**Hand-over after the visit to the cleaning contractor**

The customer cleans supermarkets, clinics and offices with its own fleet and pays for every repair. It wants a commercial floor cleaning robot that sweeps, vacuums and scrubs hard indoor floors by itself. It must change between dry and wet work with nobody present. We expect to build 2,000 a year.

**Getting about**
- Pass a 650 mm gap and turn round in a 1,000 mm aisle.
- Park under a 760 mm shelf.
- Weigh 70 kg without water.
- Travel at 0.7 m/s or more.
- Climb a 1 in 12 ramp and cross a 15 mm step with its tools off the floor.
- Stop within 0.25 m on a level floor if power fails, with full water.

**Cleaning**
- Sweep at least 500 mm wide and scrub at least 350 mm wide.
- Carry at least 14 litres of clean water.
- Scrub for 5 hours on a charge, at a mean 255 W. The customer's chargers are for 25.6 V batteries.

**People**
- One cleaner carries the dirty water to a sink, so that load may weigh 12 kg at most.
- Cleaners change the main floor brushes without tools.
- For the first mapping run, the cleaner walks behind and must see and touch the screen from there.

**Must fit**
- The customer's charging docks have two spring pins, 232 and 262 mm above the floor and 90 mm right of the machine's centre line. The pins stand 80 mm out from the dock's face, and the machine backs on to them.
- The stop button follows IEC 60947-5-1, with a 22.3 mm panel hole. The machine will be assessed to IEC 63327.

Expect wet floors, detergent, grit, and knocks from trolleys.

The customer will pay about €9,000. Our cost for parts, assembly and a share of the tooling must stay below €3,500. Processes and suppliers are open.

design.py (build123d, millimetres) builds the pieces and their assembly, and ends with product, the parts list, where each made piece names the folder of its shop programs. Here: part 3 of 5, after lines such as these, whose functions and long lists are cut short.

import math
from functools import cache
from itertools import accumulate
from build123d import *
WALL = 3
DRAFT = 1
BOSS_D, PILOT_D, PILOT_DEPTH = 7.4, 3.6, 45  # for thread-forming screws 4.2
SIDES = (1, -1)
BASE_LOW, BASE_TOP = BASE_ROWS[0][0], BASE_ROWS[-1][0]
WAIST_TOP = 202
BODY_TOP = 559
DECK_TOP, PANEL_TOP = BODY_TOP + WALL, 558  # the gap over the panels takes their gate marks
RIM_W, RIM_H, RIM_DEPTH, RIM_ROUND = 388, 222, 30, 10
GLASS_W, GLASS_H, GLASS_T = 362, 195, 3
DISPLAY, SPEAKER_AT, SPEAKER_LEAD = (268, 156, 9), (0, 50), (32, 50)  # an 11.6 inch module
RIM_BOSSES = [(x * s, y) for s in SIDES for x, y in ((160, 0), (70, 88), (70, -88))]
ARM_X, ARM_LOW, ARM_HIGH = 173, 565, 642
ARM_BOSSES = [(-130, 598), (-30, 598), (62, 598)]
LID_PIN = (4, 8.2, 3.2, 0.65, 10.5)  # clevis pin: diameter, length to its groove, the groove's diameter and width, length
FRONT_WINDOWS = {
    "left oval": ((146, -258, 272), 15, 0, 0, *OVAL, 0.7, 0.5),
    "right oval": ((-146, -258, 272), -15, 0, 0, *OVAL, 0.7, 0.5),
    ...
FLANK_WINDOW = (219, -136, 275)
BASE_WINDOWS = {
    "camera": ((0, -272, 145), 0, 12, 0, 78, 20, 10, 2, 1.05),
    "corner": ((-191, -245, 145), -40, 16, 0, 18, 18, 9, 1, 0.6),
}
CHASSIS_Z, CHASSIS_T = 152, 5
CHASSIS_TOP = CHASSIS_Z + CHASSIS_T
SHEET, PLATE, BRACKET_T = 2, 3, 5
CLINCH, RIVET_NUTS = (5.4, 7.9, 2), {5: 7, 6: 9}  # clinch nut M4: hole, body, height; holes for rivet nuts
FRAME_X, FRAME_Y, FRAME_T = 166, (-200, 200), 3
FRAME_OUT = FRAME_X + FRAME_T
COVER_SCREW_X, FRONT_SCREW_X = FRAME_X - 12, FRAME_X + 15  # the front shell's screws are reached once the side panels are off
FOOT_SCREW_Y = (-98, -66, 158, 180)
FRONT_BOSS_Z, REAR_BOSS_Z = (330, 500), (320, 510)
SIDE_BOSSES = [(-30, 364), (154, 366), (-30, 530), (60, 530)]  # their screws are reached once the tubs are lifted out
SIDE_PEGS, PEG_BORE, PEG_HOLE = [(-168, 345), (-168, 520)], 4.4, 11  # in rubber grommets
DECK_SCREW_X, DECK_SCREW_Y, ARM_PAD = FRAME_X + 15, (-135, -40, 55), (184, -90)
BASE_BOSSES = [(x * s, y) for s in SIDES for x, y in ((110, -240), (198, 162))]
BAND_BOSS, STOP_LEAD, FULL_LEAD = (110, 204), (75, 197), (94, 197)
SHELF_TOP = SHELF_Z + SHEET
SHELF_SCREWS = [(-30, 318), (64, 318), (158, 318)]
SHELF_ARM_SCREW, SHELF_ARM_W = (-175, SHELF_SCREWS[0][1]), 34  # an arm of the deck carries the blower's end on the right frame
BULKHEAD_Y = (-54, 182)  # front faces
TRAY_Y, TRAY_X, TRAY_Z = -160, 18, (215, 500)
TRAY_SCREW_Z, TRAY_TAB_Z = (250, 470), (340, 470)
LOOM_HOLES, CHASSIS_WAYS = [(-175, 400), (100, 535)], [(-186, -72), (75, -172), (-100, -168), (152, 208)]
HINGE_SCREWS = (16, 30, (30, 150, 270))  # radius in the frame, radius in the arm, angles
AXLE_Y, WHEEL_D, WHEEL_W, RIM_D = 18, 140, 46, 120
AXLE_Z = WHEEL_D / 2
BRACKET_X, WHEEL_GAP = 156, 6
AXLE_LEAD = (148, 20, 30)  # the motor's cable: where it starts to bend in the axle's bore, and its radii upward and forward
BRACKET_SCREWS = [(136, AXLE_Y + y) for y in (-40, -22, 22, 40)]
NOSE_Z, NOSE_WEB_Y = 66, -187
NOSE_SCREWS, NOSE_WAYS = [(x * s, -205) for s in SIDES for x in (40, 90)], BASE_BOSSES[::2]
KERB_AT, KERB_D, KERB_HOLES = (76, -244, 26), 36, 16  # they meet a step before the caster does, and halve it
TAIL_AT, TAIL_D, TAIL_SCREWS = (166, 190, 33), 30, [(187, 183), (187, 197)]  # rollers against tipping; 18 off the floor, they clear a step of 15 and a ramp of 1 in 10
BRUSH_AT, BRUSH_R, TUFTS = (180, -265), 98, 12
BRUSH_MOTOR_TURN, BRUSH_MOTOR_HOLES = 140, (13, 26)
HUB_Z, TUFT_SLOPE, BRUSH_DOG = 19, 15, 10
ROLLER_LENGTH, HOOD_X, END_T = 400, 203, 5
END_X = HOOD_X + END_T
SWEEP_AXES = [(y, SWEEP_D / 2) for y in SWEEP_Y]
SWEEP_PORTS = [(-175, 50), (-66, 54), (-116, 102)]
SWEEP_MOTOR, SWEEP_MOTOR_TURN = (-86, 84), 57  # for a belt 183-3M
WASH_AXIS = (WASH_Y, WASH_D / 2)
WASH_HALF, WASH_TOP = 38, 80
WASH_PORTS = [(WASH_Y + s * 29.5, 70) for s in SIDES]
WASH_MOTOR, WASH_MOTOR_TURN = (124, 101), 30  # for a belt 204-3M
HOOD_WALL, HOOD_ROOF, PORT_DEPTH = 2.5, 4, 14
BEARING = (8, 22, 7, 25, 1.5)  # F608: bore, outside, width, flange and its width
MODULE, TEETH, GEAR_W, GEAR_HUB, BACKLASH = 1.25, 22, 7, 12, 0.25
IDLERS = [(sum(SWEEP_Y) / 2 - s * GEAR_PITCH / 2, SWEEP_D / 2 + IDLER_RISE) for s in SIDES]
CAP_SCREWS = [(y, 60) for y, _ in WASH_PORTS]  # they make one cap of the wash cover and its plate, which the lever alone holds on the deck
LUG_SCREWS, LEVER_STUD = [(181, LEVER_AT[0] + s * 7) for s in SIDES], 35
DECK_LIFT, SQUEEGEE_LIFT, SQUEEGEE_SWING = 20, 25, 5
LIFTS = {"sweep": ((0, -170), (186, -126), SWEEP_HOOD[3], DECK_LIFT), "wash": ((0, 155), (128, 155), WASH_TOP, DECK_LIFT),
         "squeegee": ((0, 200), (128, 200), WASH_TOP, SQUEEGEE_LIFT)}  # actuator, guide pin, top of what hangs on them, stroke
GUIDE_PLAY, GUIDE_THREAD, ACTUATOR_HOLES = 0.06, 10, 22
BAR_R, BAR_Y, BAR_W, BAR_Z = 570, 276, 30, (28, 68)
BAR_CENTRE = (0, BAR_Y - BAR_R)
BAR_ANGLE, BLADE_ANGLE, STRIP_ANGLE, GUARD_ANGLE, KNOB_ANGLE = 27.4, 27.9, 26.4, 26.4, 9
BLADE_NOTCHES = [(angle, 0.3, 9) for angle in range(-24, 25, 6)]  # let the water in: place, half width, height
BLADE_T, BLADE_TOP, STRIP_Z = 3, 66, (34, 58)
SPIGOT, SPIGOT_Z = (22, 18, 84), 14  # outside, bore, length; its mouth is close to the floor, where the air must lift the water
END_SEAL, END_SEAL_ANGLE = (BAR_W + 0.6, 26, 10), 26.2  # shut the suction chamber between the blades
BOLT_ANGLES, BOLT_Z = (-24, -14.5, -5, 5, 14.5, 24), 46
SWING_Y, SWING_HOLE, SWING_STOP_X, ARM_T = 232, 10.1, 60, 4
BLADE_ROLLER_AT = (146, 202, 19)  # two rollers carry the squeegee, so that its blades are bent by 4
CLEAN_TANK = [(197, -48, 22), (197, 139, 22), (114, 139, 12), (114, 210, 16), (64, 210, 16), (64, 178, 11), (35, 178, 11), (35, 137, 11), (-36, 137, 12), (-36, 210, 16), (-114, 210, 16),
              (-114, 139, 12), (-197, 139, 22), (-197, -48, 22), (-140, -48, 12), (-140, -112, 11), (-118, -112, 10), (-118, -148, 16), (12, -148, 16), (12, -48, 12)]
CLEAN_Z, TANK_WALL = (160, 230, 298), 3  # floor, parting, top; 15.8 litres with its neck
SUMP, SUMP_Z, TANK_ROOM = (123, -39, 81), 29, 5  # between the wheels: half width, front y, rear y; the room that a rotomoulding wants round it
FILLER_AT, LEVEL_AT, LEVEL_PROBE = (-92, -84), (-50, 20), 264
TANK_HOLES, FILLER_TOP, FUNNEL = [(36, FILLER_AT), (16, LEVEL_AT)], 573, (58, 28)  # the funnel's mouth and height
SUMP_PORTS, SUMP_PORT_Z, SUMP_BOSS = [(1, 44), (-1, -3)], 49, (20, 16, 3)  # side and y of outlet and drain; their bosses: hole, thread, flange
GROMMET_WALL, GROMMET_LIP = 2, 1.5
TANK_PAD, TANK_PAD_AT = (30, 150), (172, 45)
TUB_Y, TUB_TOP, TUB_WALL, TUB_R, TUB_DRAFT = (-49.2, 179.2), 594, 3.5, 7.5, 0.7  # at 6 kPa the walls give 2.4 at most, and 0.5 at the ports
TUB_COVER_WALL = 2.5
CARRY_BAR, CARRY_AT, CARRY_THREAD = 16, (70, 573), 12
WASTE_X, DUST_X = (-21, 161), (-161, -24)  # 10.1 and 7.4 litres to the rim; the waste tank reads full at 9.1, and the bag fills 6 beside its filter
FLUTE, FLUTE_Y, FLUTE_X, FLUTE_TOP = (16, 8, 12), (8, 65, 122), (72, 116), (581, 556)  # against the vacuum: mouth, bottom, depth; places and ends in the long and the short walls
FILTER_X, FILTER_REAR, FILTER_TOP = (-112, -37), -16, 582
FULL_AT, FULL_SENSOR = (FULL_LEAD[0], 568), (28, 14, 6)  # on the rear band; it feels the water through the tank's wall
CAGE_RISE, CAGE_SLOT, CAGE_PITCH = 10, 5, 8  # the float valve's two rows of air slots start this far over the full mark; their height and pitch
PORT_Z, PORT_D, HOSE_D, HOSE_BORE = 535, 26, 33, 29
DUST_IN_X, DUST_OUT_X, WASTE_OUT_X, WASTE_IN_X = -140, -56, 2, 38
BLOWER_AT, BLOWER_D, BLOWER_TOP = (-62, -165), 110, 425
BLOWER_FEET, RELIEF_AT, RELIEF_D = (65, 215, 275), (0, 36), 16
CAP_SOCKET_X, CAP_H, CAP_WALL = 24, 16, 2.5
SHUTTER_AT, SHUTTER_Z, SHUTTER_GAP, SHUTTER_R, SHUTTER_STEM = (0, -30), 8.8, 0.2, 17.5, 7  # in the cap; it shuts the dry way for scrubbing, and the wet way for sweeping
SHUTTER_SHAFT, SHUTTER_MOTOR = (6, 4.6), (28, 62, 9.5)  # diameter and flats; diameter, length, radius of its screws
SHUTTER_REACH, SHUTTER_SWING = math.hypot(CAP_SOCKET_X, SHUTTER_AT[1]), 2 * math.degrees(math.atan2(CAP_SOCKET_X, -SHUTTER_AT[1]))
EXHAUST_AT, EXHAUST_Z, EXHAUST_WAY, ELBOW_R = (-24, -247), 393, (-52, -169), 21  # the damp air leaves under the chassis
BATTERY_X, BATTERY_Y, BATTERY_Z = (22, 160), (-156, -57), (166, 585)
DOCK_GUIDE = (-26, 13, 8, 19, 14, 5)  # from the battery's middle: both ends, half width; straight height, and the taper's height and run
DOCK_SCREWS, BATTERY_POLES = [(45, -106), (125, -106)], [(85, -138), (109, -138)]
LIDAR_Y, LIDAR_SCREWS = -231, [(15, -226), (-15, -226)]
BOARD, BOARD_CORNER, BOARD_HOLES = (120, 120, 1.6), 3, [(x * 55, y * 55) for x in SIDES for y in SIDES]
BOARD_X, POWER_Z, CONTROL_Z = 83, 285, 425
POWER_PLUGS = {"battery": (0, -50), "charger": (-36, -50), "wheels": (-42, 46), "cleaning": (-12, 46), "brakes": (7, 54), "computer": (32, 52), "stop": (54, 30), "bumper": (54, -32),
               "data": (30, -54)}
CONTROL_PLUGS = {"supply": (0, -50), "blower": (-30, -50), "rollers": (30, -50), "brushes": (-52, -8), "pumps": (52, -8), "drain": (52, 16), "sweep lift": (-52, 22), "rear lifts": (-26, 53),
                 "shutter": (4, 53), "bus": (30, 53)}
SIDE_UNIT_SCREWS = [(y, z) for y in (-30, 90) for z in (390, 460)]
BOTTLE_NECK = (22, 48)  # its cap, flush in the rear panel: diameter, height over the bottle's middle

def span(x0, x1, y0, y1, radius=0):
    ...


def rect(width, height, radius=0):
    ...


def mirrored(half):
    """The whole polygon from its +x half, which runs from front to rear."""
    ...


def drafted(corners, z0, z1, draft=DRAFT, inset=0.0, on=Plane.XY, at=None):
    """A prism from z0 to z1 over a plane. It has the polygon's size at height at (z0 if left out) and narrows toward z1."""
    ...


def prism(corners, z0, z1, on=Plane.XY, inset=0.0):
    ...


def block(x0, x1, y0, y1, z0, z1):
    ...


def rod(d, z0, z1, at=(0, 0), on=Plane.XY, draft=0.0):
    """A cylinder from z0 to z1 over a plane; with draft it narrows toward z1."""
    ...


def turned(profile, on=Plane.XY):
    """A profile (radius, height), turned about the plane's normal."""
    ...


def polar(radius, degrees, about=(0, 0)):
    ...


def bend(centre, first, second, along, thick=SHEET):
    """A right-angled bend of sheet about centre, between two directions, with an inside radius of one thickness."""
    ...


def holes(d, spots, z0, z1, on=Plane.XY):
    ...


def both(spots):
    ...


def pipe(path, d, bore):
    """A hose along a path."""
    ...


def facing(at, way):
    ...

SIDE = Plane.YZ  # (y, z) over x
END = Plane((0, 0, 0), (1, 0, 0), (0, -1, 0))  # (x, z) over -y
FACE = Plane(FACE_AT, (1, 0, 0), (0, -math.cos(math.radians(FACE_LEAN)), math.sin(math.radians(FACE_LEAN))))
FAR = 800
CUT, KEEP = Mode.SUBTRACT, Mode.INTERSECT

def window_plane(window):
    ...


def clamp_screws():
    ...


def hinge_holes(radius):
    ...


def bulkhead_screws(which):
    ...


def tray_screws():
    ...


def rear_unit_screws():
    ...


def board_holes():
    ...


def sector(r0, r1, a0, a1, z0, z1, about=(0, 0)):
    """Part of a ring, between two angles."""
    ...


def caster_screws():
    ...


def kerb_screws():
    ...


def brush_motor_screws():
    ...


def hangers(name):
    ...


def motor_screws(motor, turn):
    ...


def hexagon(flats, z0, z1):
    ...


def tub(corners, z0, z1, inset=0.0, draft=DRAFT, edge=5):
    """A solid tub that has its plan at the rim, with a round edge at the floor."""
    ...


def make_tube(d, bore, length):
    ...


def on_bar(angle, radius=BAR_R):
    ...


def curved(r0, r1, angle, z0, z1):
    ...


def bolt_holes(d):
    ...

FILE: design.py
def make_squeegee_bar():
    (z0, z1), half = BAR_Z, BAR_W / 2
    with BuildPart() as bar:
        add(curved(BAR_R - half, BAR_R + half, BAR_ANGLE, z0, z1))
        add(curved(BAR_R - half + PLATE, BAR_R + half - PLATE, BAR_ANGLE + 1, z0 + PLATE, z1 - PLATE), mode=CUT)
        add(bolt_holes(4.5), mode=CUT)
        add(rod(SPIGOT[0], z0, z1, on_bar(0)), mode=CUT)
        add(holes(RIVET_NUTS[6], both([on_bar(KNOB_ANGLE)]), z1 - PLATE, z1), mode=CUT)
        add(holes(RIVET_NUTS[5], both([on_bar(GUARD_ANGLE)]), z1 - PLATE, z1), mode=CUT)
    return bar.part


def blade_radii(side, layer):
    """Of the blade (layer 0) or the clamp strip (1) behind (side 1) or ahead of (-1) the bar."""
    faces = (BAR_W / 2, BAR_W / 2 + BLADE_T, BAR_W / 2 + BLADE_T + SHEET)
    return sorted(BAR_R + side * out for out in faces[layer:layer + 2])


def make_rear_blade():
    with BuildPart() as blade:
        add(curved(*blade_radii(1, 0), BLADE_ANGLE, 0, BLADE_TOP))
        add(bolt_holes(4.5), mode=CUT)
    return blade.part


def make_front_blade():
    with BuildPart() as blade:
        add(curved(*blade_radii(-1, 0), BLADE_ANGLE, 0, BLADE_TOP))
        add(bolt_holes(4.5), mode=CUT)
        add([sector(BAR_R - 30, BAR_R, 90 + a - half, 90 + a + half, 0, high, BAR_CENTRE) for a, half, high in BLADE_NOTCHES], mode=CUT)
    return blade.part


def make_clamp_strip(side):
    with BuildPart() as strip:
        add(curved(*blade_radii(side, 1), STRIP_ANGLE, *STRIP_Z))
        add(bolt_holes(4.5), mode=CUT)
    return strip.part


def make_bar_plug():
    wide, high = BAR_W, BAR_Z[1] - BAR_Z[0]
    with BuildPart() as plug:
        add(prism(rect(wide - 0.4, high, 2), 0, 2))
        add(prism(rect(wide - 2 * PLATE - 0.04, high - 2 * PLATE + 0.1, 1), -4, 0))
    return plug.part


def make_end_seal():
    width, height, thick = END_SEAL
    with BuildPart() as seal:
        with BuildSketch():
            RectangleRounded(width, height, 1)
        extrude(amount=thick)
    return seal.part


def make_squeegee_arm():
    z0, z1, (x, y) = BAR_Z[1], BAR_Z[1] + ARM_T, on_bar(KNOB_ANGLE)
    with BuildPart() as arm:
        add(prism(mirrored([(78, SWING_Y - 16, 12), (x + 18, y - 6, 12), (x + 18, y + 12, 8), (22, BAR_Y + 14, 5), (16, BAR_Y - 16, 14)]), z0, z1))
        add(rod(SWING_HOLE, z0, z1, (0, SWING_Y)), mode=CUT)
        for s in SIDES:  # open to the rear, so that a snagged bar slips out from under its knobs
            add(prism(span(s * x - 3.3, s * x + 3.3, y - 3.3, y + 20, 3.3), z0, z1), mode=CUT)
        with BuildSketch(Plane((0, SWING_Y, z0))):  # its ends stop the swing
            SlotArc(Edge.make_three_point_arc(*(polar(SWING_STOP_X, a) for a in (-SQUEEGEE_SWING, 0, SQUEEGEE_SWING))), 10.4)
        extrude(amount=ARM_T, mode=CUT)
    return arm.part


def make_squeegee_carriage():
    """With a leg bent down at each end for a roller.."""
    t, r, half, (x, y, z) = ARM_T, 2 * ARM_T, 14, BLADE_ROLLER_AT
    z0 = WASH_TOP - t
    with BuildPart() as carriage:
        add(prism(mirrored([(x - t, y - half), (x - t, y + half), (x - 14, y + half, 8), (70, SWING_Y + 12, 12), (20, SWING_Y + 16, 20)]), z0, WASH_TOP))
        for s in SIDES:
            add(bend((s * (x - t), y - half, WASH_TOP - r), (0, 0, 1), (s, 0, 0), (0, 2 * half, 0), t))
            add(prism([(y - 8, z - 8, 6), (y + 8, z - 8, 6), (y + half, z + 30, 20), (y + half, WASH_TOP - r), (y - half, WASH_TOP - r), (y - half, z + 30, 20)], s * x, s * (x + t), SIDE))
        add(rod(5, -FAR, FAR, (y, z), SIDE), mode=CUT)
        add(holes(5.5, hangers("squeegee"), z0, WASH_TOP), mode=CUT)
        add(holes(8, [(0, SWING_Y), (SWING_STOP_X, SWING_Y)], z0, WASH_TOP), mode=CUT)
    return carriage.part


def make_knob():
    with BuildPart() as knob:
        add(turned([(0, -10), (3, -10), (3, 0), (7, 0), (7, 12), (16, 15), (16, 22), (13, 25), (0, 25)]))
        add(holes(11, [polar(18, 72 * k) for k in range(5)], 10, 26), mode=CUT)
    return knob.part


# ================================================================ water and air
def clean_tank_body(inset=0.0):
    (low, parting, top), sump = CLEAN_Z, span(-SUMP[0], SUMP[0], *SUMP[1:], 22)
    with BuildPart() as body:
        for end, which in ((top - inset, -1), (low + inset, 0)):
            with BuildPart():
                add(drafted(CLEAN_TANK, parting, end, 1, inset))
                fillet(edges().group_by(Axis.Z)[which], 8 - inset)
        with BuildPart():
            add(drafted(sump, low + 12, SUMP_Z + inset, DRAFT, inset, at=low))
            fillet(edges().group_by(Axis.Z)[0], 8 - inset)
        if inset:  # the wall runs evenly over the sump's edge
            add(drafted(sump, low + inset + 0.5, low, 45, inset, at=low + 0.8))
    return body.part


def sump_ports():
    """The places of outlet and drain, with z out of the sump's side walls and x to the rear."""
    x, way = SUMP[0] - (CLEAN_Z[0] - SUMP_PORT_Z) * math.tan(math.radians(DRAFT)), polar(1, -DRAFT)
    return [Plane((s * x, y, SUMP_PORT_Z), (0, 1, 0), (s * way[0], 0, way[1])) for s, y in SUMP_PORTS]


def make_clean_tank():
    with BuildPart() as tank:
        add(clean_tank_body())
        add(clean_tank_body(TANK_WALL), mode=CUT)
        add([rod(d, CLEAN_Z[2] - 5, CLEAN_Z[2], at) for d, at in TANK_HOLES], mode=CUT)
        add([rod(SUMP_BOSS[0], -5, 1, on=port) for port in sump_ports()], mode=CUT)
    return tank.part


def make_tank_pad():
    with BuildPart() as pad:
        with BuildSketch():
            RectangleRounded(*TANK_PAD, 5)
        extrude(amount=CLEAN_Z[0] - CHASSIS_TOP)
    return pad.part


def make_grommet(hole):
    """A rubber seal for a fitting in the tank's wall, with z outward from the wall."""
    r, bore, lip = hole / 2, hole / 2 - GROMMET_WALL - 0.2, GROMMET_LIP
    with BuildPart() as grommet:
        add(turned([(bore, -TANK_WALL - 3), (r - 0.6, -TANK_WALL - 3), (r + 0.6, -TANK_WALL - 0.3), (r + 0.2, -TANK_WALL - 0.3), (r + 0.2, 0), (r + 1, 0), (r + 1, lip), (bore, lip)]))
    return grommet.part


def make_sump_boss():
    """Spin-welded to the wall at z = 0."""
    hole, bore, flange = SUMP_BOSS
    with BuildPart() as fitting:
        add(turned([(bore / 2, -5), (hole / 2 - 0.05, -5), (hole / 2 - 0.05, 0), (12, 0), (12, flange), (bore / 2, flange)]))
    return fitting.part


def make_strainer():
    """Screwed into its boss, with z outward from the boss; the barb swivels."""
    with BuildPart() as strainer:
        add([hexagon(19, 0, 10), rod(SUMP_BOSS[1], -8, 0), rod(13, -14, -8), rod(8, 5, 22, (0, 5), SIDE)])
        add([rod(5, 0, 22, (0, 5), SIDE), rod(10, -13, 8), block(-2, 2, -9, 9, -13, -9), block(-9, 9, -2, 2, -13, -9)], mode=CUT)
    return strainer.part


def make_drain_valve():
    """Screwed into its boss; it lets the tank run out over a floor drain."""
    with BuildPart() as valve:
        add([rod(24, 0, 18), rod(SUMP_BOSS[1], -8, 0), rod(9, -5, -17, (0, 5), END)])
        add([rod(10, -8, 2), rod(6, -3, -17, (0, 5), END)], mode=CUT)
    return valve.part


def make_level_probe():
    with BuildPart() as probe:
        add(turned([(0, -LEVEL_PROBE), (4, -LEVEL_PROBE), (4, -10), (6, -10), (6, 0), (8, 0), (8, 5), (0, 5)]))
    return probe.part


def make_full_sensor():
    width, height, thick = FULL_SENSOR
    with BuildPart() as sensor:
        add(prism(rect(width, height, 3), 0, thick))
    return sensor.part


def make_funnel():
    """With z = 0 on the filler pipe."""
    r, high = FUNNEL[0] / 2, FUNNEL[1]
    with BuildPart() as funnel:
        add(turned([(14, 0), (15.95, 0), (15.95, -10), (18, -10), (18, 2), (r, high - 12), (r, high), (r - 2, high), (r - 2, high - 11), (14, 2)]))
    return funnel.part


def make_filler_cap():
    r = FUNNEL[0] / 2
    with BuildPart() as cap:
        add(turned([(0, 0), (r - 0.05, 0), (r - 0.05, -8), (r + 1.5, -8), (r + 1.5, 1), (r + 0.5, 2), (0, 2)]))
    return cap.part


def flutes(xs, inset=0.0):
    """The upright grooves that stiffen a tub's walls. Inset, they are the ribs that they make inside."""
    mouth, bottom, depth = FLUTE
    section = [(-6, -mouth / 2 - 2), (depth, -bottom / 2, 2), (depth, bottom / 2, 2), (-6, mouth / 2 + 2)]
    places = [(x, y, turn, FLUTE_TOP[0]) for x, turn in zip(xs, (0, 180)) for y in FLUTE_Y]
    places += [(x, y, turn, FLUTE_TOP[1]) for y, turn in zip(TUB_Y, (90, -90)) for x in FLUTE_X if xs[0] < x < xs[1]]
    return [Pos(x, y) * Rot(Z=turn) * drafted(section, SHELF_TOP - 1, top + inset, 0.6, -inset, at=top) for x, y, turn, top in places]


def tub_body(xs, inset=0.0):
    with BuildPart() as body:
        add(tub(span(*xs, *TUB_Y, TUB_R), SHELF_TOP, TUB_TOP, inset, TUB_DRAFT, 7))
        add(flutes(xs, inset), mode=CUT)
    return body.part


def filter_seat(root, tip):
    """A rib that stands behind the filter and beside it, and keeps it over its port."""
    (x0, x1), y, t = (FILTER_X[0] - 0.1, FILTER_X[1] - 6), FILTER_REAR + 0.1, 1.8
    return drafted([(x0 - t, y - 18), (x0, y - 18), (x0, y), (x1, y), (x1, y + t), (x0 - t, y + t)], root, tip, 0.6)


def tub_moulding(xs):
    with BuildPart() as box:
        add(tub_body(xs))
        add(tub_body(xs, TUB_WALL), mode=CUT)
        if xs == DUST_X:
            add(filter_seat(SHELF_TOP + TUB_WALL, SHELF_TOP + 16))
    return box.part


def tub_ports(front, rear):
    """The ports of a tub: those in its front wall, then those in its rear wall."""
    return [rod(PORT_D, -TUB_Y[0] - 8, 120, (x, PORT_Z), END) for x in front] + [rod(PORT_D, -TUB_Y[1] + 8, -260, (x, PORT_Z), END) for x in rear]


def make_waste_tank():
    with BuildPart() as tank:
        add(tub_moulding(WASTE_X))
        add(tub_ports([WASTE_OUT_X], [WASTE_IN_X]), mode=CUT)
        add(rod(5.5, -FAR, FAR, CARRY_AT, END), mode=CUT)
    return tank.part


def tub_rear(z):
    """The inside of a tub's rear wall."""
    return sum(TUB_Y) - tub_front(z)


def carry_length():
    return round(tub_rear(CARRY_AT[1] - CARRY_BAR / 2) - tub_front(CARRY_AT[1] - CARRY_BAR / 2), 1)


def make_carry_bar():
    """The waste tank is lifted out by it."""
    length = carry_length()
    with BuildPart() as bar:
        add(rod(CARRY_BAR, 0, length))
        for end, way in ((0, 1), (length, -1)):
            add([rod(5, end, end + way * CARRY_THREAD), rod(4.2, end, end + way * (CARRY_THREAD + 2.5))], mode=CUT)
    return bar.part


def make_dust_box():
    with BuildPart() as box:
        add(tub_moulding(DUST_X))
        add(tub_ports([DUST_IN_X, DUST_OUT_X], []), mode=CUT)
    return box.part


def make_tub_gasket(xs):
    with BuildPart() as gasket:
        add(prism(span(*xs, *TUB_Y, TUB_R), TUB_TOP, TUB_TOP + 2, inset=-1))
        add(prism(span(*xs, *TUB_Y, TUB_R), TUB_TOP, TUB_TOP + 2, inset=TUB_WALL + 0.2), mode=CUT)
    return gasket.part


def tub_handle(xs, inset=0.0):
    middle = sum(xs) / 2
    return drafted(span(middle - 12, middle + 12, FLUTE_Y[0] - 16, FLUTE_Y[-1] + 16, 11), TUB_TOP + 3 - inset, TUB_TOP + 22 - inset, 3, inset, at=TUB_TOP + 3)


def make_tub_cover(xs):
    """Its lip and ribs prop the tub's rim against the vacuum."""
    corners, seat = span(*xs, *TUB_Y, TUB_R), TUB_TOP + 2
    with BuildPart() as cover:
        add(drafted(corners, seat, seat + TUB_COVER_WALL, 3, -1))
        add(drafted(corners, seat, seat - 10, 1.5, TUB_WALL + 0.3) - drafted(corners, seat, seat - 11, -1, TUB_WALL + 2.6))
        add(tub_handle(xs))
        add(tub_handle(xs, TUB_COVER_WALL), mode=CUT)
        for y in FLUTE_Y:
            rib = drafted(span(xs[0] + 5, xs[1] - 5, y - 0.8, y + 0.8), seat + 20, seat - 10, 0.6, at=seat)
            add([rib & block(*xs, *TUB_Y, 0, seat + 1), rib & tub_handle(xs, TUB_COVER_WALL / 2)])
        if xs == DUST_X:
            add(filter_seat(seat, FILTER_TOP - 10))
    return cover.part


def tub_front(z):
    """The inside of a tub's front wall."""
    return TUB_Y[0] + TUB_WALL + (TUB_TOP - z) * math.tan(math.radians(TUB_DRAFT))


def make_filter():
    low, top, y = SHELF_TOP + TUB_WALL, FILTER_TOP, FILTER_REAR
    with BuildPart() as panel:
        add(prism([(tub_front(low) + 6, low), (y, low), (y, top), (tub_front(top), top), (tub_front(low + 6), low + 6)], *FILTER_X, SIDE))
        add([block(x, x + 2, y - 8, y, low + 16, top - 12) for x in range(FILTER_X[0] + 6, FILTER_X[1] - 5, 6)], mode=CUT)
    return panel.part


def make_dust_bag():
    low, corners, at = SHELF_TOP + TUB_WALL, span(DUST_X[0] + 7.5, DUST_X[1] - 8, FILTER_REAR + 3, TUB_Y[1] - 8, 16), (DUST_IN_X, PORT_Z)
    collar = tub_front(PORT_Z) + 3
    with BuildPart() as bag:
        add(prism(corners, low, TUB_TOP - 12))
        fillet(bag.edges().filter_by(Plane.XY), 12)
        add(flutes(DUST_X, TUB_WALL + 0.3), mode=CUT)
        add(rod(PORT_D + 3, -collar, 4, at, END))
        add([prism(corners, low + 10, TUB_TOP - 22, inset=3) - flutes(DUST_X, TUB_WALL + 3), rod(PORT_D - 0.4, 60, -collar - 16, at, END), rod(PORT_D - 4, 60, 3, at, END)], mode=CUT)
    return bag.part

def make_elbow(high):
    """A port turned upward, so that the tank fills above it; with z into the tank from the inside of its wall, and y up."""
    r, up = PORT_D / 2, Plane((0, 0, 20), (1, 0, 0), (0, 1, 0))
    with BuildPart() as elbow:
        add(turned([(0, -TUB_WALL + 0.3), (r, -TUB_WALL + 0.3), (r, 0.2), (r + 1, 0.2), (r + 1, 20), (0, 20)]))
        add(rod(PORT_D + 4, -r - 2, high, on=up))
        add([rod(PORT_D - 4, -TUB_WALL, 20), rod(PORT_D, -r, high, on=up)], mode=CUT)
    return elbow.part


def make_float_valve():
    up = Plane((0, 0, 20), (1, 0, 0), (0, 1, 0))
    sill = FULL_AT[1] + CAGE_RISE - PORT_Z
    roof = sill + CAGE_PITCH + CAGE_SLOT
    with BuildPart() as valve:
        add(make_elbow(roof))
        add(rod(PORT_D + 4, roof, roof + 2, on=up))
        add([block(-20, 20, y, y + CAGE_SLOT, 0, 40) - block(-3, 3, y, y + CAGE_SLOT, 0, 40) for y in (sill, sill + CAGE_PITCH)], mode=CUT)
    return valve.part


def make_relief_valve():
    """With z = 0 on the blower's cap."""
    r = RELIEF_D / 2
    with BuildPart() as valve:
        add(turned([(r - 2, -2.5), (r - 0.05, -2.5), (r - 0.05, 0), (r + 2, 0), (r + 2, 18), (4, 18), (4, 16), (0, 16), (0, 14), (r - 2, 14)]))
    return valve.part


def make_blower():
    """With z = 0 at its feet."""
    r, top = BLOWER_D / 2, BLOWER_TOP - SHELF_TOP
    with BuildPart() as blower:
        add(turned([(0, 0), (44, 0), (44, 66), (r, 72), (r, top), (20, top), (20, top - 30), (0, top - 30)]))
        for angle in BLOWER_FEET:
            add(Rot(Z=angle) * prism(span(30, r + 13, -6, 6, 5), 0, 5))
        add(holes(4.5, [polar(r + 7, angle) for angle in BLOWER_FEET], 0, 5), mode=CUT)
        outlet, mouth = (EXHAUST_AT[0] - BLOWER_AT[0], EXHAUST_Z - SHELF_TOP), BLOWER_AT[1] - EXHAUST_AT[1] - ELBOW_R
        add(rod(HOSE_BORE - 0.1, 0, mouth, outlet, END))
        add(rod(HOSE_BORE - 4, 10, mouth, outlet, END), mode=CUT)
        add([Rot(Z=30 * k) * block(40, 45, -3, 3, 46, 60) for k in range(12)], mode=CUT)  # the motor's own, dry cooling air
    return blower.part


def make_exhaust_elbow():
    """From the blower's outlet down into the hose."""
    (x, y), z = EXHAUST_AT, EXHAUST_Z - ELBOW_R
    arc = Edge.make_three_point_arc(*((x, *polar(ELBOW_R, angle, (y + ELBOW_R, z))) for angle in (90, 135, 180)))
    with BuildPart() as elbow:
        add(pipe(Wire([arc]), HOSE_D, HOSE_BORE - 4))
        add(rod(HOSE_D, -y - ELBOW_R, -y - ELBOW_R - 9, (x, EXHAUST_Z), END) - rod(HOSE_BORE, 0, FAR, (x, EXHAUST_Z), END))
        add(rod(HOSE_BORE - 0.1, z, z - 14, EXHAUST_AT) - rod(HOSE_BORE - 4, 0, FAR, EXHAUST_AT))
    return elbow.part


def make_exhaust_hose():
    top, knee, foot = Vector(*EXHAUST_AT, EXHAUST_Z - ELBOW_R), Vector(*EXHAUST_AT, SHELF_TOP + 10), Vector(*EXHAUST_WAY, WAIST_TOP - 2)
    path = Wire([Edge.make_line(top, knee), Edge.make_bezier(knee, knee - Vector(0, 0, 58), foot + Vector(0, 0, 58), foot), Edge.make_line(foot, (*EXHAUST_WAY, CHASSIS_Z))])
    with BuildPart() as hose:
        add(pipe(path, HOSE_D, HOSE_BORE))
    return hose.part


def cap_body(inset=0.0):
    r = BLOWER_D / 2 + 2.6
    return turned([(0, -8 - inset), (r + 0.2 - inset, -8 - inset), (r - inset, 0), (r - 6 - inset * 0.7, CAP_H - inset), (0, CAP_H - inset)])


def cap_sockets():
    """The wet one, then the dry one."""
    return both([(CAP_SOCKET_X, 0)])


def shutter_screws():
    return both([(SHUTTER_MOTOR[2], SHUTTER_AT[1])])


def make_blower_cap():
    """Joins either suction hose to the blower's eye; z = 0 on the blower."""
    seat, roof = SHUTTER_Z + SHEET + SHUTTER_GAP, CAP_H - CAP_WALL
    stop = polar(SHUTTER_STEM + 2, -SHUTTER_SWING / 2, polar(18, 90 - SHUTTER_SWING / 2, SHUTTER_AT))
    with BuildPart() as cap:
        add(cap_body())
        add([rod(HOSE_D + 5.4, CAP_H - 1, 28, at, draft=1) for at in cap_sockets()])
        add(cap_body(CAP_WALL), mode=CUT)
        add([rod(HOSE_BORE + 5, roof, seat, at, draft=2) for at in cap_sockets()])  # the shutter's seats, and its stops
        add([rod(4, SHUTTER_Z - 0.5, roof, at, draft=-0.6) for at in both([stop])])
        add([rod(HOSE_D + 0.1, CAP_H, 29, at, draft=-0.6) for at in cap_sockets()], mode=CUT)
        for d, spots in ((HOSE_BORE, cap_sockets()), (RELIEF_D, [RELIEF_AT]), (SHUTTER_SHAFT[0] + 3.1, [SHUTTER_AT]), (3.4, shutter_screws())):
            add(holes(d, spots, seat, CAP_H + 1), mode=CUT)
    return cap.part


def double_d(grown, z0, z1):
    d, flats = (size + grown for size in SHUTTER_SHAFT)
    return rod(d, z0, z1) & block(-d, d, -flats / 2, flats / 2, z0, z1)


def make_shutter():
    """With its pivot at the origin."""
    with BuildPart() as shutter:
        with BuildSketch():
            with Locations((SHUTTER_REACH / 2, 0)):
                SlotCenterToCenter(SHUTTER_REACH, 2 * SHUTTER_STEM)
            with Locations((SHUTTER_REACH, 0)):
                Circle(SHUTTER_R)
        extrude(amount=SHEET)
        add(double_d(0.1, 0, SHEET), mode=CUT)
    return shutter.part


def make_shutter_motor():
    """With z = 0 on the cap."""
    d, length, screw = SHUTTER_MOTOR
    r = SHUTTER_SHAFT[0] / 2 + 0.03
    with BuildPart() as motor:
        add(turned([(r, -2), (r + 1.47, -2), (r + 1.47, 0), (d / 2, 0), (d / 2, length - 1), (d / 2 - 1, length), (0, length), (0, 10.1), (r + 2, 10.1), (r + 2, 6.9), (r, 6.9)]))
        add(holes(3, both([(screw, 0)]), 0, 5), mode=CUT)
    return motor.part


def make_shutter_shaft():
    """With z = 0 under the shutter."""
    r, face = SHUTTER_SHAFT[0] / 2, CAP_H - SHUTTER_Z
    with BuildPart() as shaft:
        add(turned([(0, SHEET), (r, SHEET), (r, face + 7), (r + 1.9, face + 7), (r + 1.9, face + 10), (0, face + 10)]))
        add(double_d(0, 0.1, SHEET))
        add(rod(3, 0, 7), mode=CUT)
    return shaft.part


def make_suction_hose(socket, port):
    """From its socket at the origin, up and back to the bulkhead."""
    end = Vector(port - BLOWER_AT[0] - socket, BULKHEAD_Y[0] + SHEET - BLOWER_AT[1], PORT_Z - BLOWER_TOP - CAP_H)
    start, last = Vector(0, 0, 16), end - Vector(0, 10, 0)
    path = Wire([Edge.make_line((0, 0, 0), start), Edge.make_bezier(start, start + Vector(0, 0, 48), last - Vector(0, 58, 0), last), Edge.make_line(last, end)])
    with BuildPart() as hose:
        add(pipe(path, HOSE_D, HOSE_BORE))
    return hose.part


def make_riser(x, y, low, end, radius):
    """A hose that rises at x, y and turns into a bulkhead."""
    way = math.copysign(1, end - y)
    knee = [(x, y + way * (radius - radius * math.cos(a)), PORT_Z - radius + radius * math.sin(a)) for a in (0, math.pi / 4, math.pi / 2)]
    path = Wire([Edge.make_line((x, y, low), knee[0]), Edge.make_three_point_arc(*knee), Edge.make_line(knee[2], (x, end, PORT_Z))])
    with BuildPart() as hose:
        add(pipe(path, HOSE_D, HOSE_BORE))
    return hose.part


def make_barb():
    with BuildPart() as barb:
        add(turned([(1.5, -4), (2.5, -4), (2.5, 0), (4.5, 0), (4.5, 4), (3, 4), (3.4, 9), (2.7, 12), (1.5, 12)]))
    return barb.part


def make_rear_unit(width, height, can):
    """A unit on the rear bulkhead, with z outward and y up: a foot with two tapped holes, and a round can or a plain case."""
    with BuildPart() as unit:
        add(prism(rect(width, 44, 4), 0, 8))
        add(Solid.make_cylinder(can / 2, height, Plane((0, -height / 2, 19), z_dir=(0, 1, 0))) if can else prism(rect(width + 2, height, 10), 7, 35))
        add(holes(4, [(0, s * 15) for s in SIDES], 0, 6.5), mode=CUT)
    return unit.part


def make_bottle():
    d, high = BOTTLE_NECK
    with BuildPart() as bottle:
        add(make_rear_unit(66, 130, 0))
        add(rod(d, 35, 43, (0, high)))
        add(block(-7, 7, high - 1, high + 1, 41, 43), mode=CUT)
    return bottle.part


# ================================================================ electrics
def guide_outline():
    """Of the dock's guide, which centres the battery before the contacts meet."""
    x, y = sum(BATTERY_X) / 2, sum(BATTERY_Y) / 2
    return span(x + DOCK_GUIDE[0], x + DOCK_GUIDE[1], y - DOCK_GUIDE[2], y + DOCK_GUIDE[2])


def make_battery():
    z0, z1 = BATTERY_Z
    x, y = sum(BATTERY_X) / 2, sum(BATTERY_Y) / 2
    with BuildPart() as battery:
        add(prism(span(*BATTERY_X, *BATTERY_Y, 8), z0, z1))
        add(prism([(x - 55, z1 - 1), (x + 55, z1 - 1), (x + 48, z1 + 32, 12), (x - 48, z1 + 32, 12)], -y - 9, -y + 9, END))
        add(prism(span(x - 42, x + 42, z1, z1 + 22, 8), -y - 10, -y + 10, END), mode=CUT)
        add([prism(guide_outline(), z0, z0 + sum(DOCK_GUIDE[3:5]) + 1, inset=-0.2), drafted(guide_outline(), z0, z0 + 3, 45, -3.2)], mode=CUT)
        add(holes(8.05, BATTERY_POLES, z0, z0 + 17) + [rod(12, z0, z0 + 2, at, draft=45) for at in BATTERY_POLES], mode=CUT)
    return battery.part


def make_battery_dock():
    z0, z1, (straight, taper, run) = CHASSIS_TOP, BATTERY_Z[0], DOCK_GUIDE[3:]
    with BuildPart() as dock:
        add(prism(span(BATTERY_X[0] + 10, BATTERY_X[1] - 18, BATTERY_Y[0] + 6, BATTERY_Y[1] - 6, 6), z0, z1))
        add([prism(guide_outline(), z1, z1 + straight), drafted(guide_outline(), z1 + straight, z1 + straight + taper, math.degrees(math.atan2(run, taper)))])
        add(holes(4.5, DOCK_SCREWS, z0, z1) + holes(9, DOCK_SCREWS, z0 + 5, z1), mode=CUT)
        add(holes(8, BATTERY_POLES, z0 + 3, z1) + [block(x - 3, x + 3, BATTERY_Y[0], y, z0 + 3, z1) for x, y in BATTERY_POLES], mode=CUT)
    return dock.part


def make_board():
    with BuildPart() as board:
        with BuildSketch():
            RectangleRounded(BOARD[0], BOARD[1], BOARD_CORNER)
            with Locations(*BOARD_HOLES):
                Circle(1.6, mode=CUT)
        extrude(amount=BOARD[2])
    return board.part


def make_side_unit(width, height, depth):
    """A finned case on the outside of a side frame, with z outward."""
    (y0, z0), (y1, z1) = SIDE_UNIT_SCREWS[0], SIDE_UNIT_SCREWS[-1]
    with BuildPart() as unit:
        add(prism(rect(width, height, 5), 0, depth))
        add([block(x, x + 5, -height, height, depth - 6, depth) for x in range(-62, 60, 10)], mode=CUT)
        add(holes(4, [(a * (y1 - y0) / 2, b * (z1 - z0) / 2) for a in SIDES for b in SIDES], 0, 7), mode=CUT)
    return unit.part


def make_lidar():
    with BuildPart() as lidar:
        add(prism(span(-25, 25, -21, 19, 4), CHASSIS_TOP, BASE_TOP + 1))
        add(turned([(0, BASE_TOP), (18, BASE_TOP), (17, WAIST_TOP - 4), (15, WAIST_TOP - 2), (0, WAIST_TOP - 2)]))
        add([rod(4.5, BASE_TOP, BASE_TOP + 2.5, at, draft=20) for at in both([(20, -16), (20, 14)])])  # the screws of its housing
        add(holes(4, [(x, y - LIDAR_Y) for x, y in LIDAR_SCREWS], CHASSIS_TOP, CHASSIS_TOP + 9), mode=CUT)
    return lidar.part


def make_sensor(width, height, radius, depth, lenses=(0,)):
    """A sensor that is bonded behind its window; z = 0 on the window's seat."""
    with BuildPart() as sensor:
        add(prism(rect(width, height, radius), -WALL - depth, -WALL))
        add(holes(min(width, height) * 0.42, [(x, 0) for x in lenses], -WALL - 1, -WALL), mode=CUT)
    return sensor.part


def make_display():
    with BuildPart() as display:
        add(prism(rect(*DISPLAY[:2], 2), -GLASS_T - DISPLAY[2], -GLASS_T))
        add(block(-50, 50, -60, 0, -GLASS_T - DISPLAY[2] - 10, -GLASS_T - DISPLAY[2]))
    return display.part


def make_speaker():
    with BuildPart() as speaker:
        add(turned([(16, 0), (20, 0), (20, 3), (11, 8), (11, 13), (0, 13), (0, 5)]))
    return speaker.part


def make_stop_button():
    """With z = 0 on its panel."""
    with BuildPart() as button:
        add(turned([(0, -34), (10, -34), (10, -14), (11, -14), (11, 0), (14.5, 0), (14.5, 5), (9, 6), (9, 11), (16.5, 12), (17, 18), (13, 22), (0, 24)]))
    return button.part


def make_power_button():
    """With z = 0 on its panel."""
    with BuildPart() as button:
        add(turned([(0, -28), (9, -28), (9, -12), (11, -12), (11, 0), (12.5, 0), (11.5, 1.4), (9, 1.4), (9, 0.6), (8.6, 0.6), (8.6, 1.4), (0, 1.4)]))
    return button.part


def make_contact():
    with BuildPart() as contact:
        add(turned([(0, -9), (6, -9), (6, 0), (10, 0), (10, 1.5), (8, 3), (0, 3)]))
    return contact.part


def make_pad():
    """A rubber foot 12x3."""
    with BuildPart() as pad:
        add(turned([(0, 0), (6, 0), (5.05, -3), (0, -3)]))
    return pad.part


# ================================================================ standard parts
def make_screw(d, length):
    """A button head screw of ISO 7380."""
    head, high = {3: 5.7, 4: 7.6, 5: 9.5, 6: 10.5}[d], 0.55 * d
    with BuildPart() as screw:
        add(turned([(0, -length), (d * 0.39, -length), (d / 2, -length + d * 0.12), (d / 2, 0), (head / 2, 0), (head / 2, high * 0.15), (head * 0.45, high * 0.4), (head * 0.21, high), (0, high)]))
        add(hexagon(d * 0.62, high * 0.4, high), mode=CUT)
    return screw.part


def make_tapping_screw(d, length):
    with BuildPart() as screw:
        add(turned([(0, -length), (0.4, -length), (d / 2, -length + 0.8 * d), (d / 2, 0), (4, 0), (4, 2), (2.6, 3.5), (0, 3.5)]))
        add([block(-2, 2, -0.5, 0.5, 1.6, 3.5), block(-0.5, 0.5, -2, 2, 1.6, 3.5)], mode=CUT)
    return screw.part


def make_set_screw(d, length):
    with BuildPart() as screw:
        add(turned([(0, -length), (d * 0.3, -length), (d / 2, d * 0.2 - length), (d / 2, 0), (0, 0)]))
        add(hexagon(d / 2, -d * 0.4, 0), mode=CUT)
    return screw.part


def make_cable_bush(d):
    """With its flange on z = 0."""
    with BuildPart() as bush:
        add(turned([(d / 2 - 1.2, -6), (d / 2 - 0.4, -6), (d / 2 + 0.05, -5), (d / 2 + 0.05, 0), (d / 2 + 1.5, 0), (d / 2 + 1.5, 1.2), (d / 2 - 1.2, 1.2)]))
    return bush.part


def make_peg_grommet():
    """With z = 0 on the frame's inner face."""
    r, bore = PEG_HOLE / 2, BOSS_D / 2 - 0.1
    with BuildPart() as grommet:
        add(turned([(bore, -1), (r + 1.5, -1), (r + 1.5, 0), (r + 0.1, 0), (r + 0.1, FRAME_T), (r + 1.5, FRAME_T), (r + 1.5, FRAME_T + 1.5), (bore + 1, FRAME_T + 1.5), (bore, FRAME_T)]))
    return grommet.part


def make_nut(d, flats, high):
    with BuildPart() as nut:
        add(hexagon(flats, 0, high))
        add(rod(d, 0, high), mode=CUT)
    return nut.part


def make_lock_nut():
    """M4 of ISO 10511."""
    with BuildPart() as nut:
        add([hexagon(7, 0, 3.2), rod(6.6, 3.2, 5, draft=15)])
        add(rod(4, 0, 5), mode=CUT)
    return nut.part


def make_thumb_nut():
    """M4 of DIN 466."""
    with BuildPart() as nut:
        add(turned([(2, 0), (4, 0), (4, 5.2), (8, 5.2), (8, 9.2), (2, 9.2)]))
    return nut.part


def make_clinch_nut():
    hole, body, high = CLINCH
    with BuildPart() as nut:
        add(turned([(2, -0.9), (hole / 2, -0.9), (hole / 2, 0), (body / 2, 0), (body / 2, high), (2, high)]))
    return nut.part


def make_rivet_nut(d):
    """With a flush head at z = 0."""
    r = RIVET_NUTS[d] / 2 + 0.02
    with BuildPart() as nut:
        add(turned([(d / 2, -11), (r - 0.5, -11), (r, -10), (r, 0), (d / 2, 0)]))
    return nut.part


def make_stud(d, length):
    with BuildPart() as stud_:
        add(turned([(0, 0), (d / 2, 0), (d / 2, length - 0.5), (d / 2 - 0.45, length), (0, length)]))
    return stud_.part


def make_threaded_rod(d, length):
    with BuildPart() as stud_:
        add(rod(d, 0, -length))
    return stud_.part


def make_clip():
    """An E-clip 3.2 of DIN 6799, open toward +x."""
    with BuildPart() as clip:
        add(make_tube(7, LID_PIN[2], 0.6))
        add(block(0, 4, -1.35, 1.35, 0, 1), mode=CUT)
    return clip.part


def make_cable_clamp():
    """A P-clip for a cable of 6 that runs along y, under a plate at z = 0."""
    on = Plane((0, 0, -4.6), (1, 0, 0), (0, -1, 0))
    with BuildPart() as clamp:
        add([rod(9.2, -5, 5, on=on), block(0, 15, -5, 5, -1.5, 0)])
        add([rod(6.2, -5, 5, on=on), rod(4.3, -2, 0, (10, 0))], mode=CUT)
    return clamp.part


def make_pin(d, length):
    with BuildPart() as pin:
        add(rod(d, 0, length))
        chamfer(pin.edges().filter_by(GeomType.CIRCLE), min(d / 10, 0.4) if length > d else 0.2)
    return pin.part


# ================================================================ places
UP, DOWN, LEFT, RIGHT, FRONT, REAR = (0, 0, 1), (0, 0, -1), (1, 0, 0), (-1, 0, 0), (0, -1, 0), (0, 1, 0)
HERE = Pos()
PITCH = {3: 0.5, 4: 0.7, 5: 0.8, 6: 1, 8: 1.25, 16: 1.5, 22: 1.5}


def seats(spots, level, way=1, on=Plane.XY):
    """Places at one level of a plane, whose z points along its normal (way 1) or against it."""
    return [facing(on.from_local_coords((*at, level)), on.z_dir * way) for at in spots]


def flanks(spots, x, way=1):
    """Places on both sides of the robot, whose z points outward (way 1) or inward."""
    return [place for s in SIDES for place in seats(spots, s * x, s * way, SIDE)]


def across(x, at, turn=0.0):
    """A place on an axis across the robot, with z outward and x turned up from the rear."""
    return Plane((x, *at), (0, *polar(1, turn)), (math.copysign(1, x), 0, 0)).location


def bar_place(angle, radius, z):
    """A place on the squeegee bar, with z to the rear and y up."""
    return Plane((*on_bar(angle, radius), z), (*polar(1, 180 - angle), 0), (*polar(1, 90 - angle), 0)).location


def gear_turns():
    """How far the four gears of the sweeping train stand turned, so that each tooth faces a gap."""
    train, turns = [SWEEP_AXES[0], *IDLERS, SWEEP_AXES[1]], [0.0]
    for a, b in zip(train, train[1:]):
        way = math.degrees(math.atan2(b[1] - a[1], b[0] - a[0]))
        turns.append(2 * way + 180 - turns[-1] + 180 / TEETH)
    return turns


ROLLERS = list(zip([*SWEEP_AXES, WASH_AXIS], (gear_turns()[0], gear_turns()[3], 0)))  # front, rear, wash: axis and turn
MOTORS = [(SWEEP_MOTOR, SWEEP_MOTOR_TURN), (WASH_MOTOR, WASH_MOTOR_TURN)]
BEARING_X = HOOD_X - BEARING[4]
BOARD_Y = TRAY_Y + SHEET - 8  # on standoffs 8 long
CAP = Plane((*BLOWER_AT, BLOWER_TOP))
WINDOWS = {name: window_plane(window).location for name, window in {**FRONT_WINDOWS, **BASE_WINDOWS}.items()}
OVALS = [WINDOWS["left oval"], WINDOWS["right oval"], *(across(s * FLANK_WINDOW[0], FLANK_WINDOW[1:]) for s in SIDES)]

# The jobs of each size of screw, with the places of their heads.
SCREWS = {
    "M3x6": {
        "boards": seats(board_holes(), BOARD[2] - BOARD_Y, 1, END),
        "shutter motor": seats(shutter_screws(), CAP_H - CAP_WALL, -1, CAP),
        "shutter": seats([SHUTTER_AT], SHUTTER_Z - 0.5, -1, CAP),
    },
    "M4x6": {
        "tray tab": seats([(TRAY_X - 11, z) for z in TRAY_TAB_Z], -BULKHEAD_Y[0] - SHEET, -1, END),
        "rear units": seats(rear_unit_screws(), -BULKHEAD_Y[1], 1, END),
        "cable clamps": seats(clamp_screws(), CHASSIS_Z - 1.5, -1),
    },
    "M4x8": {
        "tank deck": flanks(SHELF_SCREWS, FRAME_OUT) + seats([SHELF_ARM_SCREW], -FRAME_OUT, -1, SIDE),
        "front bulkhead": flanks(bulkhead_screws(0), FRAME_OUT),
        "rear bulkhead": flanks(bulkhead_screws(1), FRAME_OUT),
        "tray": seats(tray_screws(), FRAME_OUT, 1, SIDE),
        "side units": flanks(SIDE_UNIT_SCREWS, FRAME_X, -1),
        "hinge shafts": flanks(hinge_holes(HINGE_SCREWS[0])[::2], FRAME_X, -1),
        "cover lug": seats(LUG_SCREWS, WASH_TOP - HOOD_ROOF, -1),
        "wash cover": seats(CAP_SCREWS, END_X + 3, 1, SIDE),
        "actuators": seats(both([(ACTUATOR_HOLES, lift[0][1]) for lift in LIFTS.values()]), CHASSIS_TOP + 4),
        "top deck": seats(both([(DECK_SCREW_X, y) for y in DECK_SCREW_Y]), DECK_TOP),
        "hinge hubs": flanks(hinge_holes(HINGE_SCREWS[1]), ARM_X, -1),
    },
    "M4x10": {
        "brush motors": seats(brush_motor_screws(), NOSE_Z + PLATE),
        "lidar": seats(LIDAR_SCREWS, CHASSIS_Z, -1),
        "dock": seats(DOCK_SCREWS, CHASSIS_TOP + 5),
        "sweep motor": seats(motor_screws(*MOTORS[0]), -END_X, -1, SIDE),
        "wash motor": seats(motor_screws(*MOTORS[1]), -END_X, -1, SIDE),
    },
    "M4x16": {
        "left brush": seats([BRUSH_AT], HUB_Z - 2.5, -1),
        "right brush": seats(both([BRUSH_AT])[1:], HUB_Z - 2.5, -1),
        "sweep drive plate": seats(SWEEP_PORTS[2:], -END_X, -1, SIDE),
    },
    "M4x20": {
        "gear cover": seats(SWEEP_PORTS[:2], -END_X - 3, -1, SIDE),
        "belt cover": seats(WASH_PORTS, -END_X - 3, -1, SIDE),
    },
    "M4x45": {"blades": [bar_place(a, blade_radii(1, 1)[1], BOLT_Z) for a in BOLT_ANGLES]},
    "M5x8": {
        "nose plate": seats(NOSE_SCREWS, CHASSIS_Z - PLATE, -1),
        "caster": seats(caster_screws() + kerb_screws(), NOSE_Z + PLATE),
        "frames": seats(both([(COVER_SCREW_X, y) for y in FOOT_SCREW_Y]), CHASSIS_TOP + FRAME_T),
    },
    "M5x10": {"brackets": seats(both(BRACKET_SCREWS), CHASSIS_Z - BRACKET_T, -1), "tail legs": seats(both(TAIL_SCREWS), CHASSIS_Z - BRACKET_T, -1)},
    "M5x12": {
        **{name + " lift": seats(hangers(name), lift[2] - HOOD_ROOF, -1) for name, lift in LIFTS.items()},
        "carry bar": [facing((CARRY_AT[0], y - way * TUB_WALL, CARRY_AT[1]), (0, -way, 0)) for y, way in ((tub_front(CARRY_AT[1] + 3), 1), (tub_rear(CARRY_AT[1] + 3), -1))],
    },
    "4.2x16": {
        "base shell": seats(BASE_BOSSES, CHASSIS_Z, -1),
        "front shell": seats(both([(FRONT_SCREW_X, z) for z in FRONT_BOSS_Z]), -FRAME_Y[0] - FRAME_T, -1, END),
        "side panels": flanks(SIDE_BOSSES, FRAME_X, -1),
        "rear panel": seats(both([(COVER_SCREW_X, z) for z in REAR_BOSS_Z]), -FRAME_Y[1] + FRAME_T, 1, END),
        "band": seats(both([BAND_BOSS]), BODY_TOP - SHEET, -1),
        "rim": seats(RIM_BOSSES, -RIM_DEPTH - PLATE, -1, FACE),
        "arms": flanks(ARM_BOSSES, ARM_X, -1),
    },
}


# Clinch nuts in the sheet pieces, each on the face away from its screw's head.
CLINCHES = {
    "Tank deck": flanks(SHELF_SCREWS, FRAME_X - SHEET, -1) + seats([SHELF_ARM_SCREW], SHEET - FRAME_X, 1, SIDE),
    "Front bulkhead": flanks(bulkhead_screws(0), FRAME_X - SHEET, -1),
    "Rear bulkhead": flanks(bulkhead_screws(1), FRAME_X - SHEET, -1),
    "Board tray": seats(tray_screws(), FRAME_X - SHEET, -1, SIDE) + seats([(TRAY_X - 11, z) for z in TRAY_TAB_Z], SHEET - BULKHEAD_Y[0], 1, END),
    **{f"{hand} frame": seats([(s * DECK_SCREW_X, y) for y in DECK_SCREW_Y], BODY_TOP - FRAME_T, -1) for hand, s in (("Left", 1), ("Right", -1))},
}


def clinches(host):
    """The clinch nuts of one piece: for each its copy and its place."""
    hosts = [name for name, places in CLINCHES.items() for _ in places]
    return [(f"Clinch nut-{hosts.index(host) + k + 1}", place) for k, place in enumerate(CLINCHES[host])]


def screws_of(size):
    d, length = map(float, size.lstrip("M").split("x"))
    screw = make_screw(d, length) if size[0] == "M" else make_tapping_screw(d, length)
    return [place * screw for places in SCREWS[size].values() for place in places]


def screw_name(size):
    """The machine screws come with a nylon patch on the thread, since the robot shakes."""
    return f"Screw {size}, nylon lock patch" if size[0] == "M" else f"Screw {size}"


def job(name):
    """The screws of one job: for each its copy, its place and its length."""
    for size, jobs in SCREWS.items():
        names = [each for each, places in jobs.items() for _ in places]
        if name in jobs:
            return [(f"{screw_name(size)}-{names.index(name) + k + 1}", place, int(size.split("x")[1])) for k, place in enumerate(jobs[name])]


def screws(*names):
    return [copy for name in names for copy, _, _ in job(name)]


def of(piece, *numbers):
    return [f"{piece}-{k}" for k in numbers]


def one(*pieces):
    return [f"{piece}-1" for piece in pieces]


def every(piece, count):
    return of(piece, *range(1, count + 1))


def normal(place, way=1):
    return tuple(round(v * way, 4) + 0.0 for v in Plane(place).z_dir)


def put(copies, way=None, travel=FAR):
    return {"put": copies, "from": list(way), "travel": travel} if way else {"put": copies}


def group(name, steps, way, travel=FAR):
    return [{"group": name, "steps": steps}, put(["@" + name], way, travel)]


def driven(*names, room=4):
    """The steps that drive the screws of these jobs, one step for each direction."""
    steps = {}
    for copy, place, length in (screw for name in names for screw in job(name)):
        steps.setdefault(normal(place), put([], normal(place), length + room))["put"].append(copy)
    return list(steps.values())


def clinched(host):
    """The steps that lay a sheet piece on the press and set its nuts."""
    return [put(one(host)), *(put([copy], normal(place), 8) for copy, place in clinches(host))]


def glazed(pane, sensor, place):
    """The steps that bond a pane into its recess and a sensor behind it."""
    return [put([pane], normal(place), 60), put([sensor], normal(place, -1), 30)]


def made(name, material, finish, **more):
    return {name: {"folder": name.lower().replace(" ", "_"), "material": material, "finish": finish, **more}}


def unit(bought, material, finish, grams, threads=(), **more):
    return {"bought": bought, "material": material, "finish": finish, "grams": grams, **({"threads": list(threads)} if threads else {}), **more}


def thread(d, spots, z0, z1, male=False):
    return [{"male": male, "d": d, "pitch": PITCH[d], "from": [*at, z0], "to": [*at, z1]} for at in spots]


def cross_thread(d, _, z, inner, outer):
    return [{"male": False, "d": d, "pitch": PITCH[d], "from": [outer, 0, z], "to": [inner, 0, z]}]


def stud(d, z0, z1):
    return thread(d, [(0, 0)], z0, z1, True)


def hinge(name, on, at, axis, **more):
    return {"name": name, "type": "hinge", "on": on, "moves": name, "at": list(at), "axis": list(axis), **more}


def cable(d, finish, *points):
    """A cable through points of the frame; a body's name before a point puts it and those after it on that body."""
    body, spots = "frame", []
    for point in points:
        if isinstance(point, str):
            body = point
        else:
            spots.append((body, Vector(point)))
    ways = [(spots[min(k + 1, len(spots) - 1)][1] - at).normalized() if k == 0 else (at - spots[k - 1][1]).normalized() if k == len(spots) - 1
            else ((spots[k + 1][1] - at).normalized() + (at - spots[k - 1][1]).normalized()).normalized() for k, (_, at) in enumerate(spots)]
    return {"d": d, "finish": finish, "through": [[body, [round(v, 1) for v in at], [round(v, 2) for v in way]] for (body, at), way in zip(spots, ways)]}


def plug(name, out=34):
    """The two points by which a cable leaves a plug on one of the boards."""
    (x, z), middle = (POWER_PLUGS[name], POWER_Z) if name in POWER_PLUGS else (CONTROL_PLUGS[name], CONTROL_Z)
    return [(BOARD_X + x, BOARD_Y - depth, middle + z) for depth in (BOARD[2] + 8, out)]


def loom_hole(side, k):
    """The points by which the k-th cable passes outward through the front hole of a side frame."""
    y, z = polar(5.5, 60 * k, LOOM_HOLES[0]) if k else LOOM_HOLES[0]
    return [(side * (FRAME_X - 14), y - 2, z), (side * (FRAME_X + 1), y, z), (side * (FRAME_X + 13), y + 14, z)]


def into_axle(side):
    """The points by which a wheel's cable comes down beside the sump and turns into its axle."""
    x, low, high = AXLE_LEAD
    down = [(side * (x - low), *polar(high, angle, (AXLE_Y - high, AXLE_Z + low))) for angle in (60, 30)]
    turn = [polar(low, angle, (x, AXLE_Z + low)) for angle in (180, 210, 240, 270)]
    return down + [(side * out, AXLE_Y, z) for out, z in (*turn, (x + 6, AXLE_Z))]


def behind_window(place, depth, lead=14):
    """The two points by which a cable leaves the back of a sensor."""
    return [tuple((place * Pos(Z=-WALL - depth - out)).position) for out in (0, lead)]


def on_face(x, y, z):
    return tuple(FACE.from_local_coords((x, y, z)))


if __name__ == "__main__":
    wheels = [across(s * BRACKET_X, (AXLE_Y, AXLE_Z)) for s in SIDES]
    kerbs = [Pos(s * KERB_AT[0], *KERB_AT[1:]) for s in SIDES]
    brushes = [Pos(*at) * Rot(Z=90 + s * (BRUSH_MOTOR_TURN - 90)) for s, at in zip(SIDES, both([BRUSH_AT]))]
    bearings = [across(s * BEARING_X, at, turn) for s in (-1, 1) for at, turn in ROLLERS]
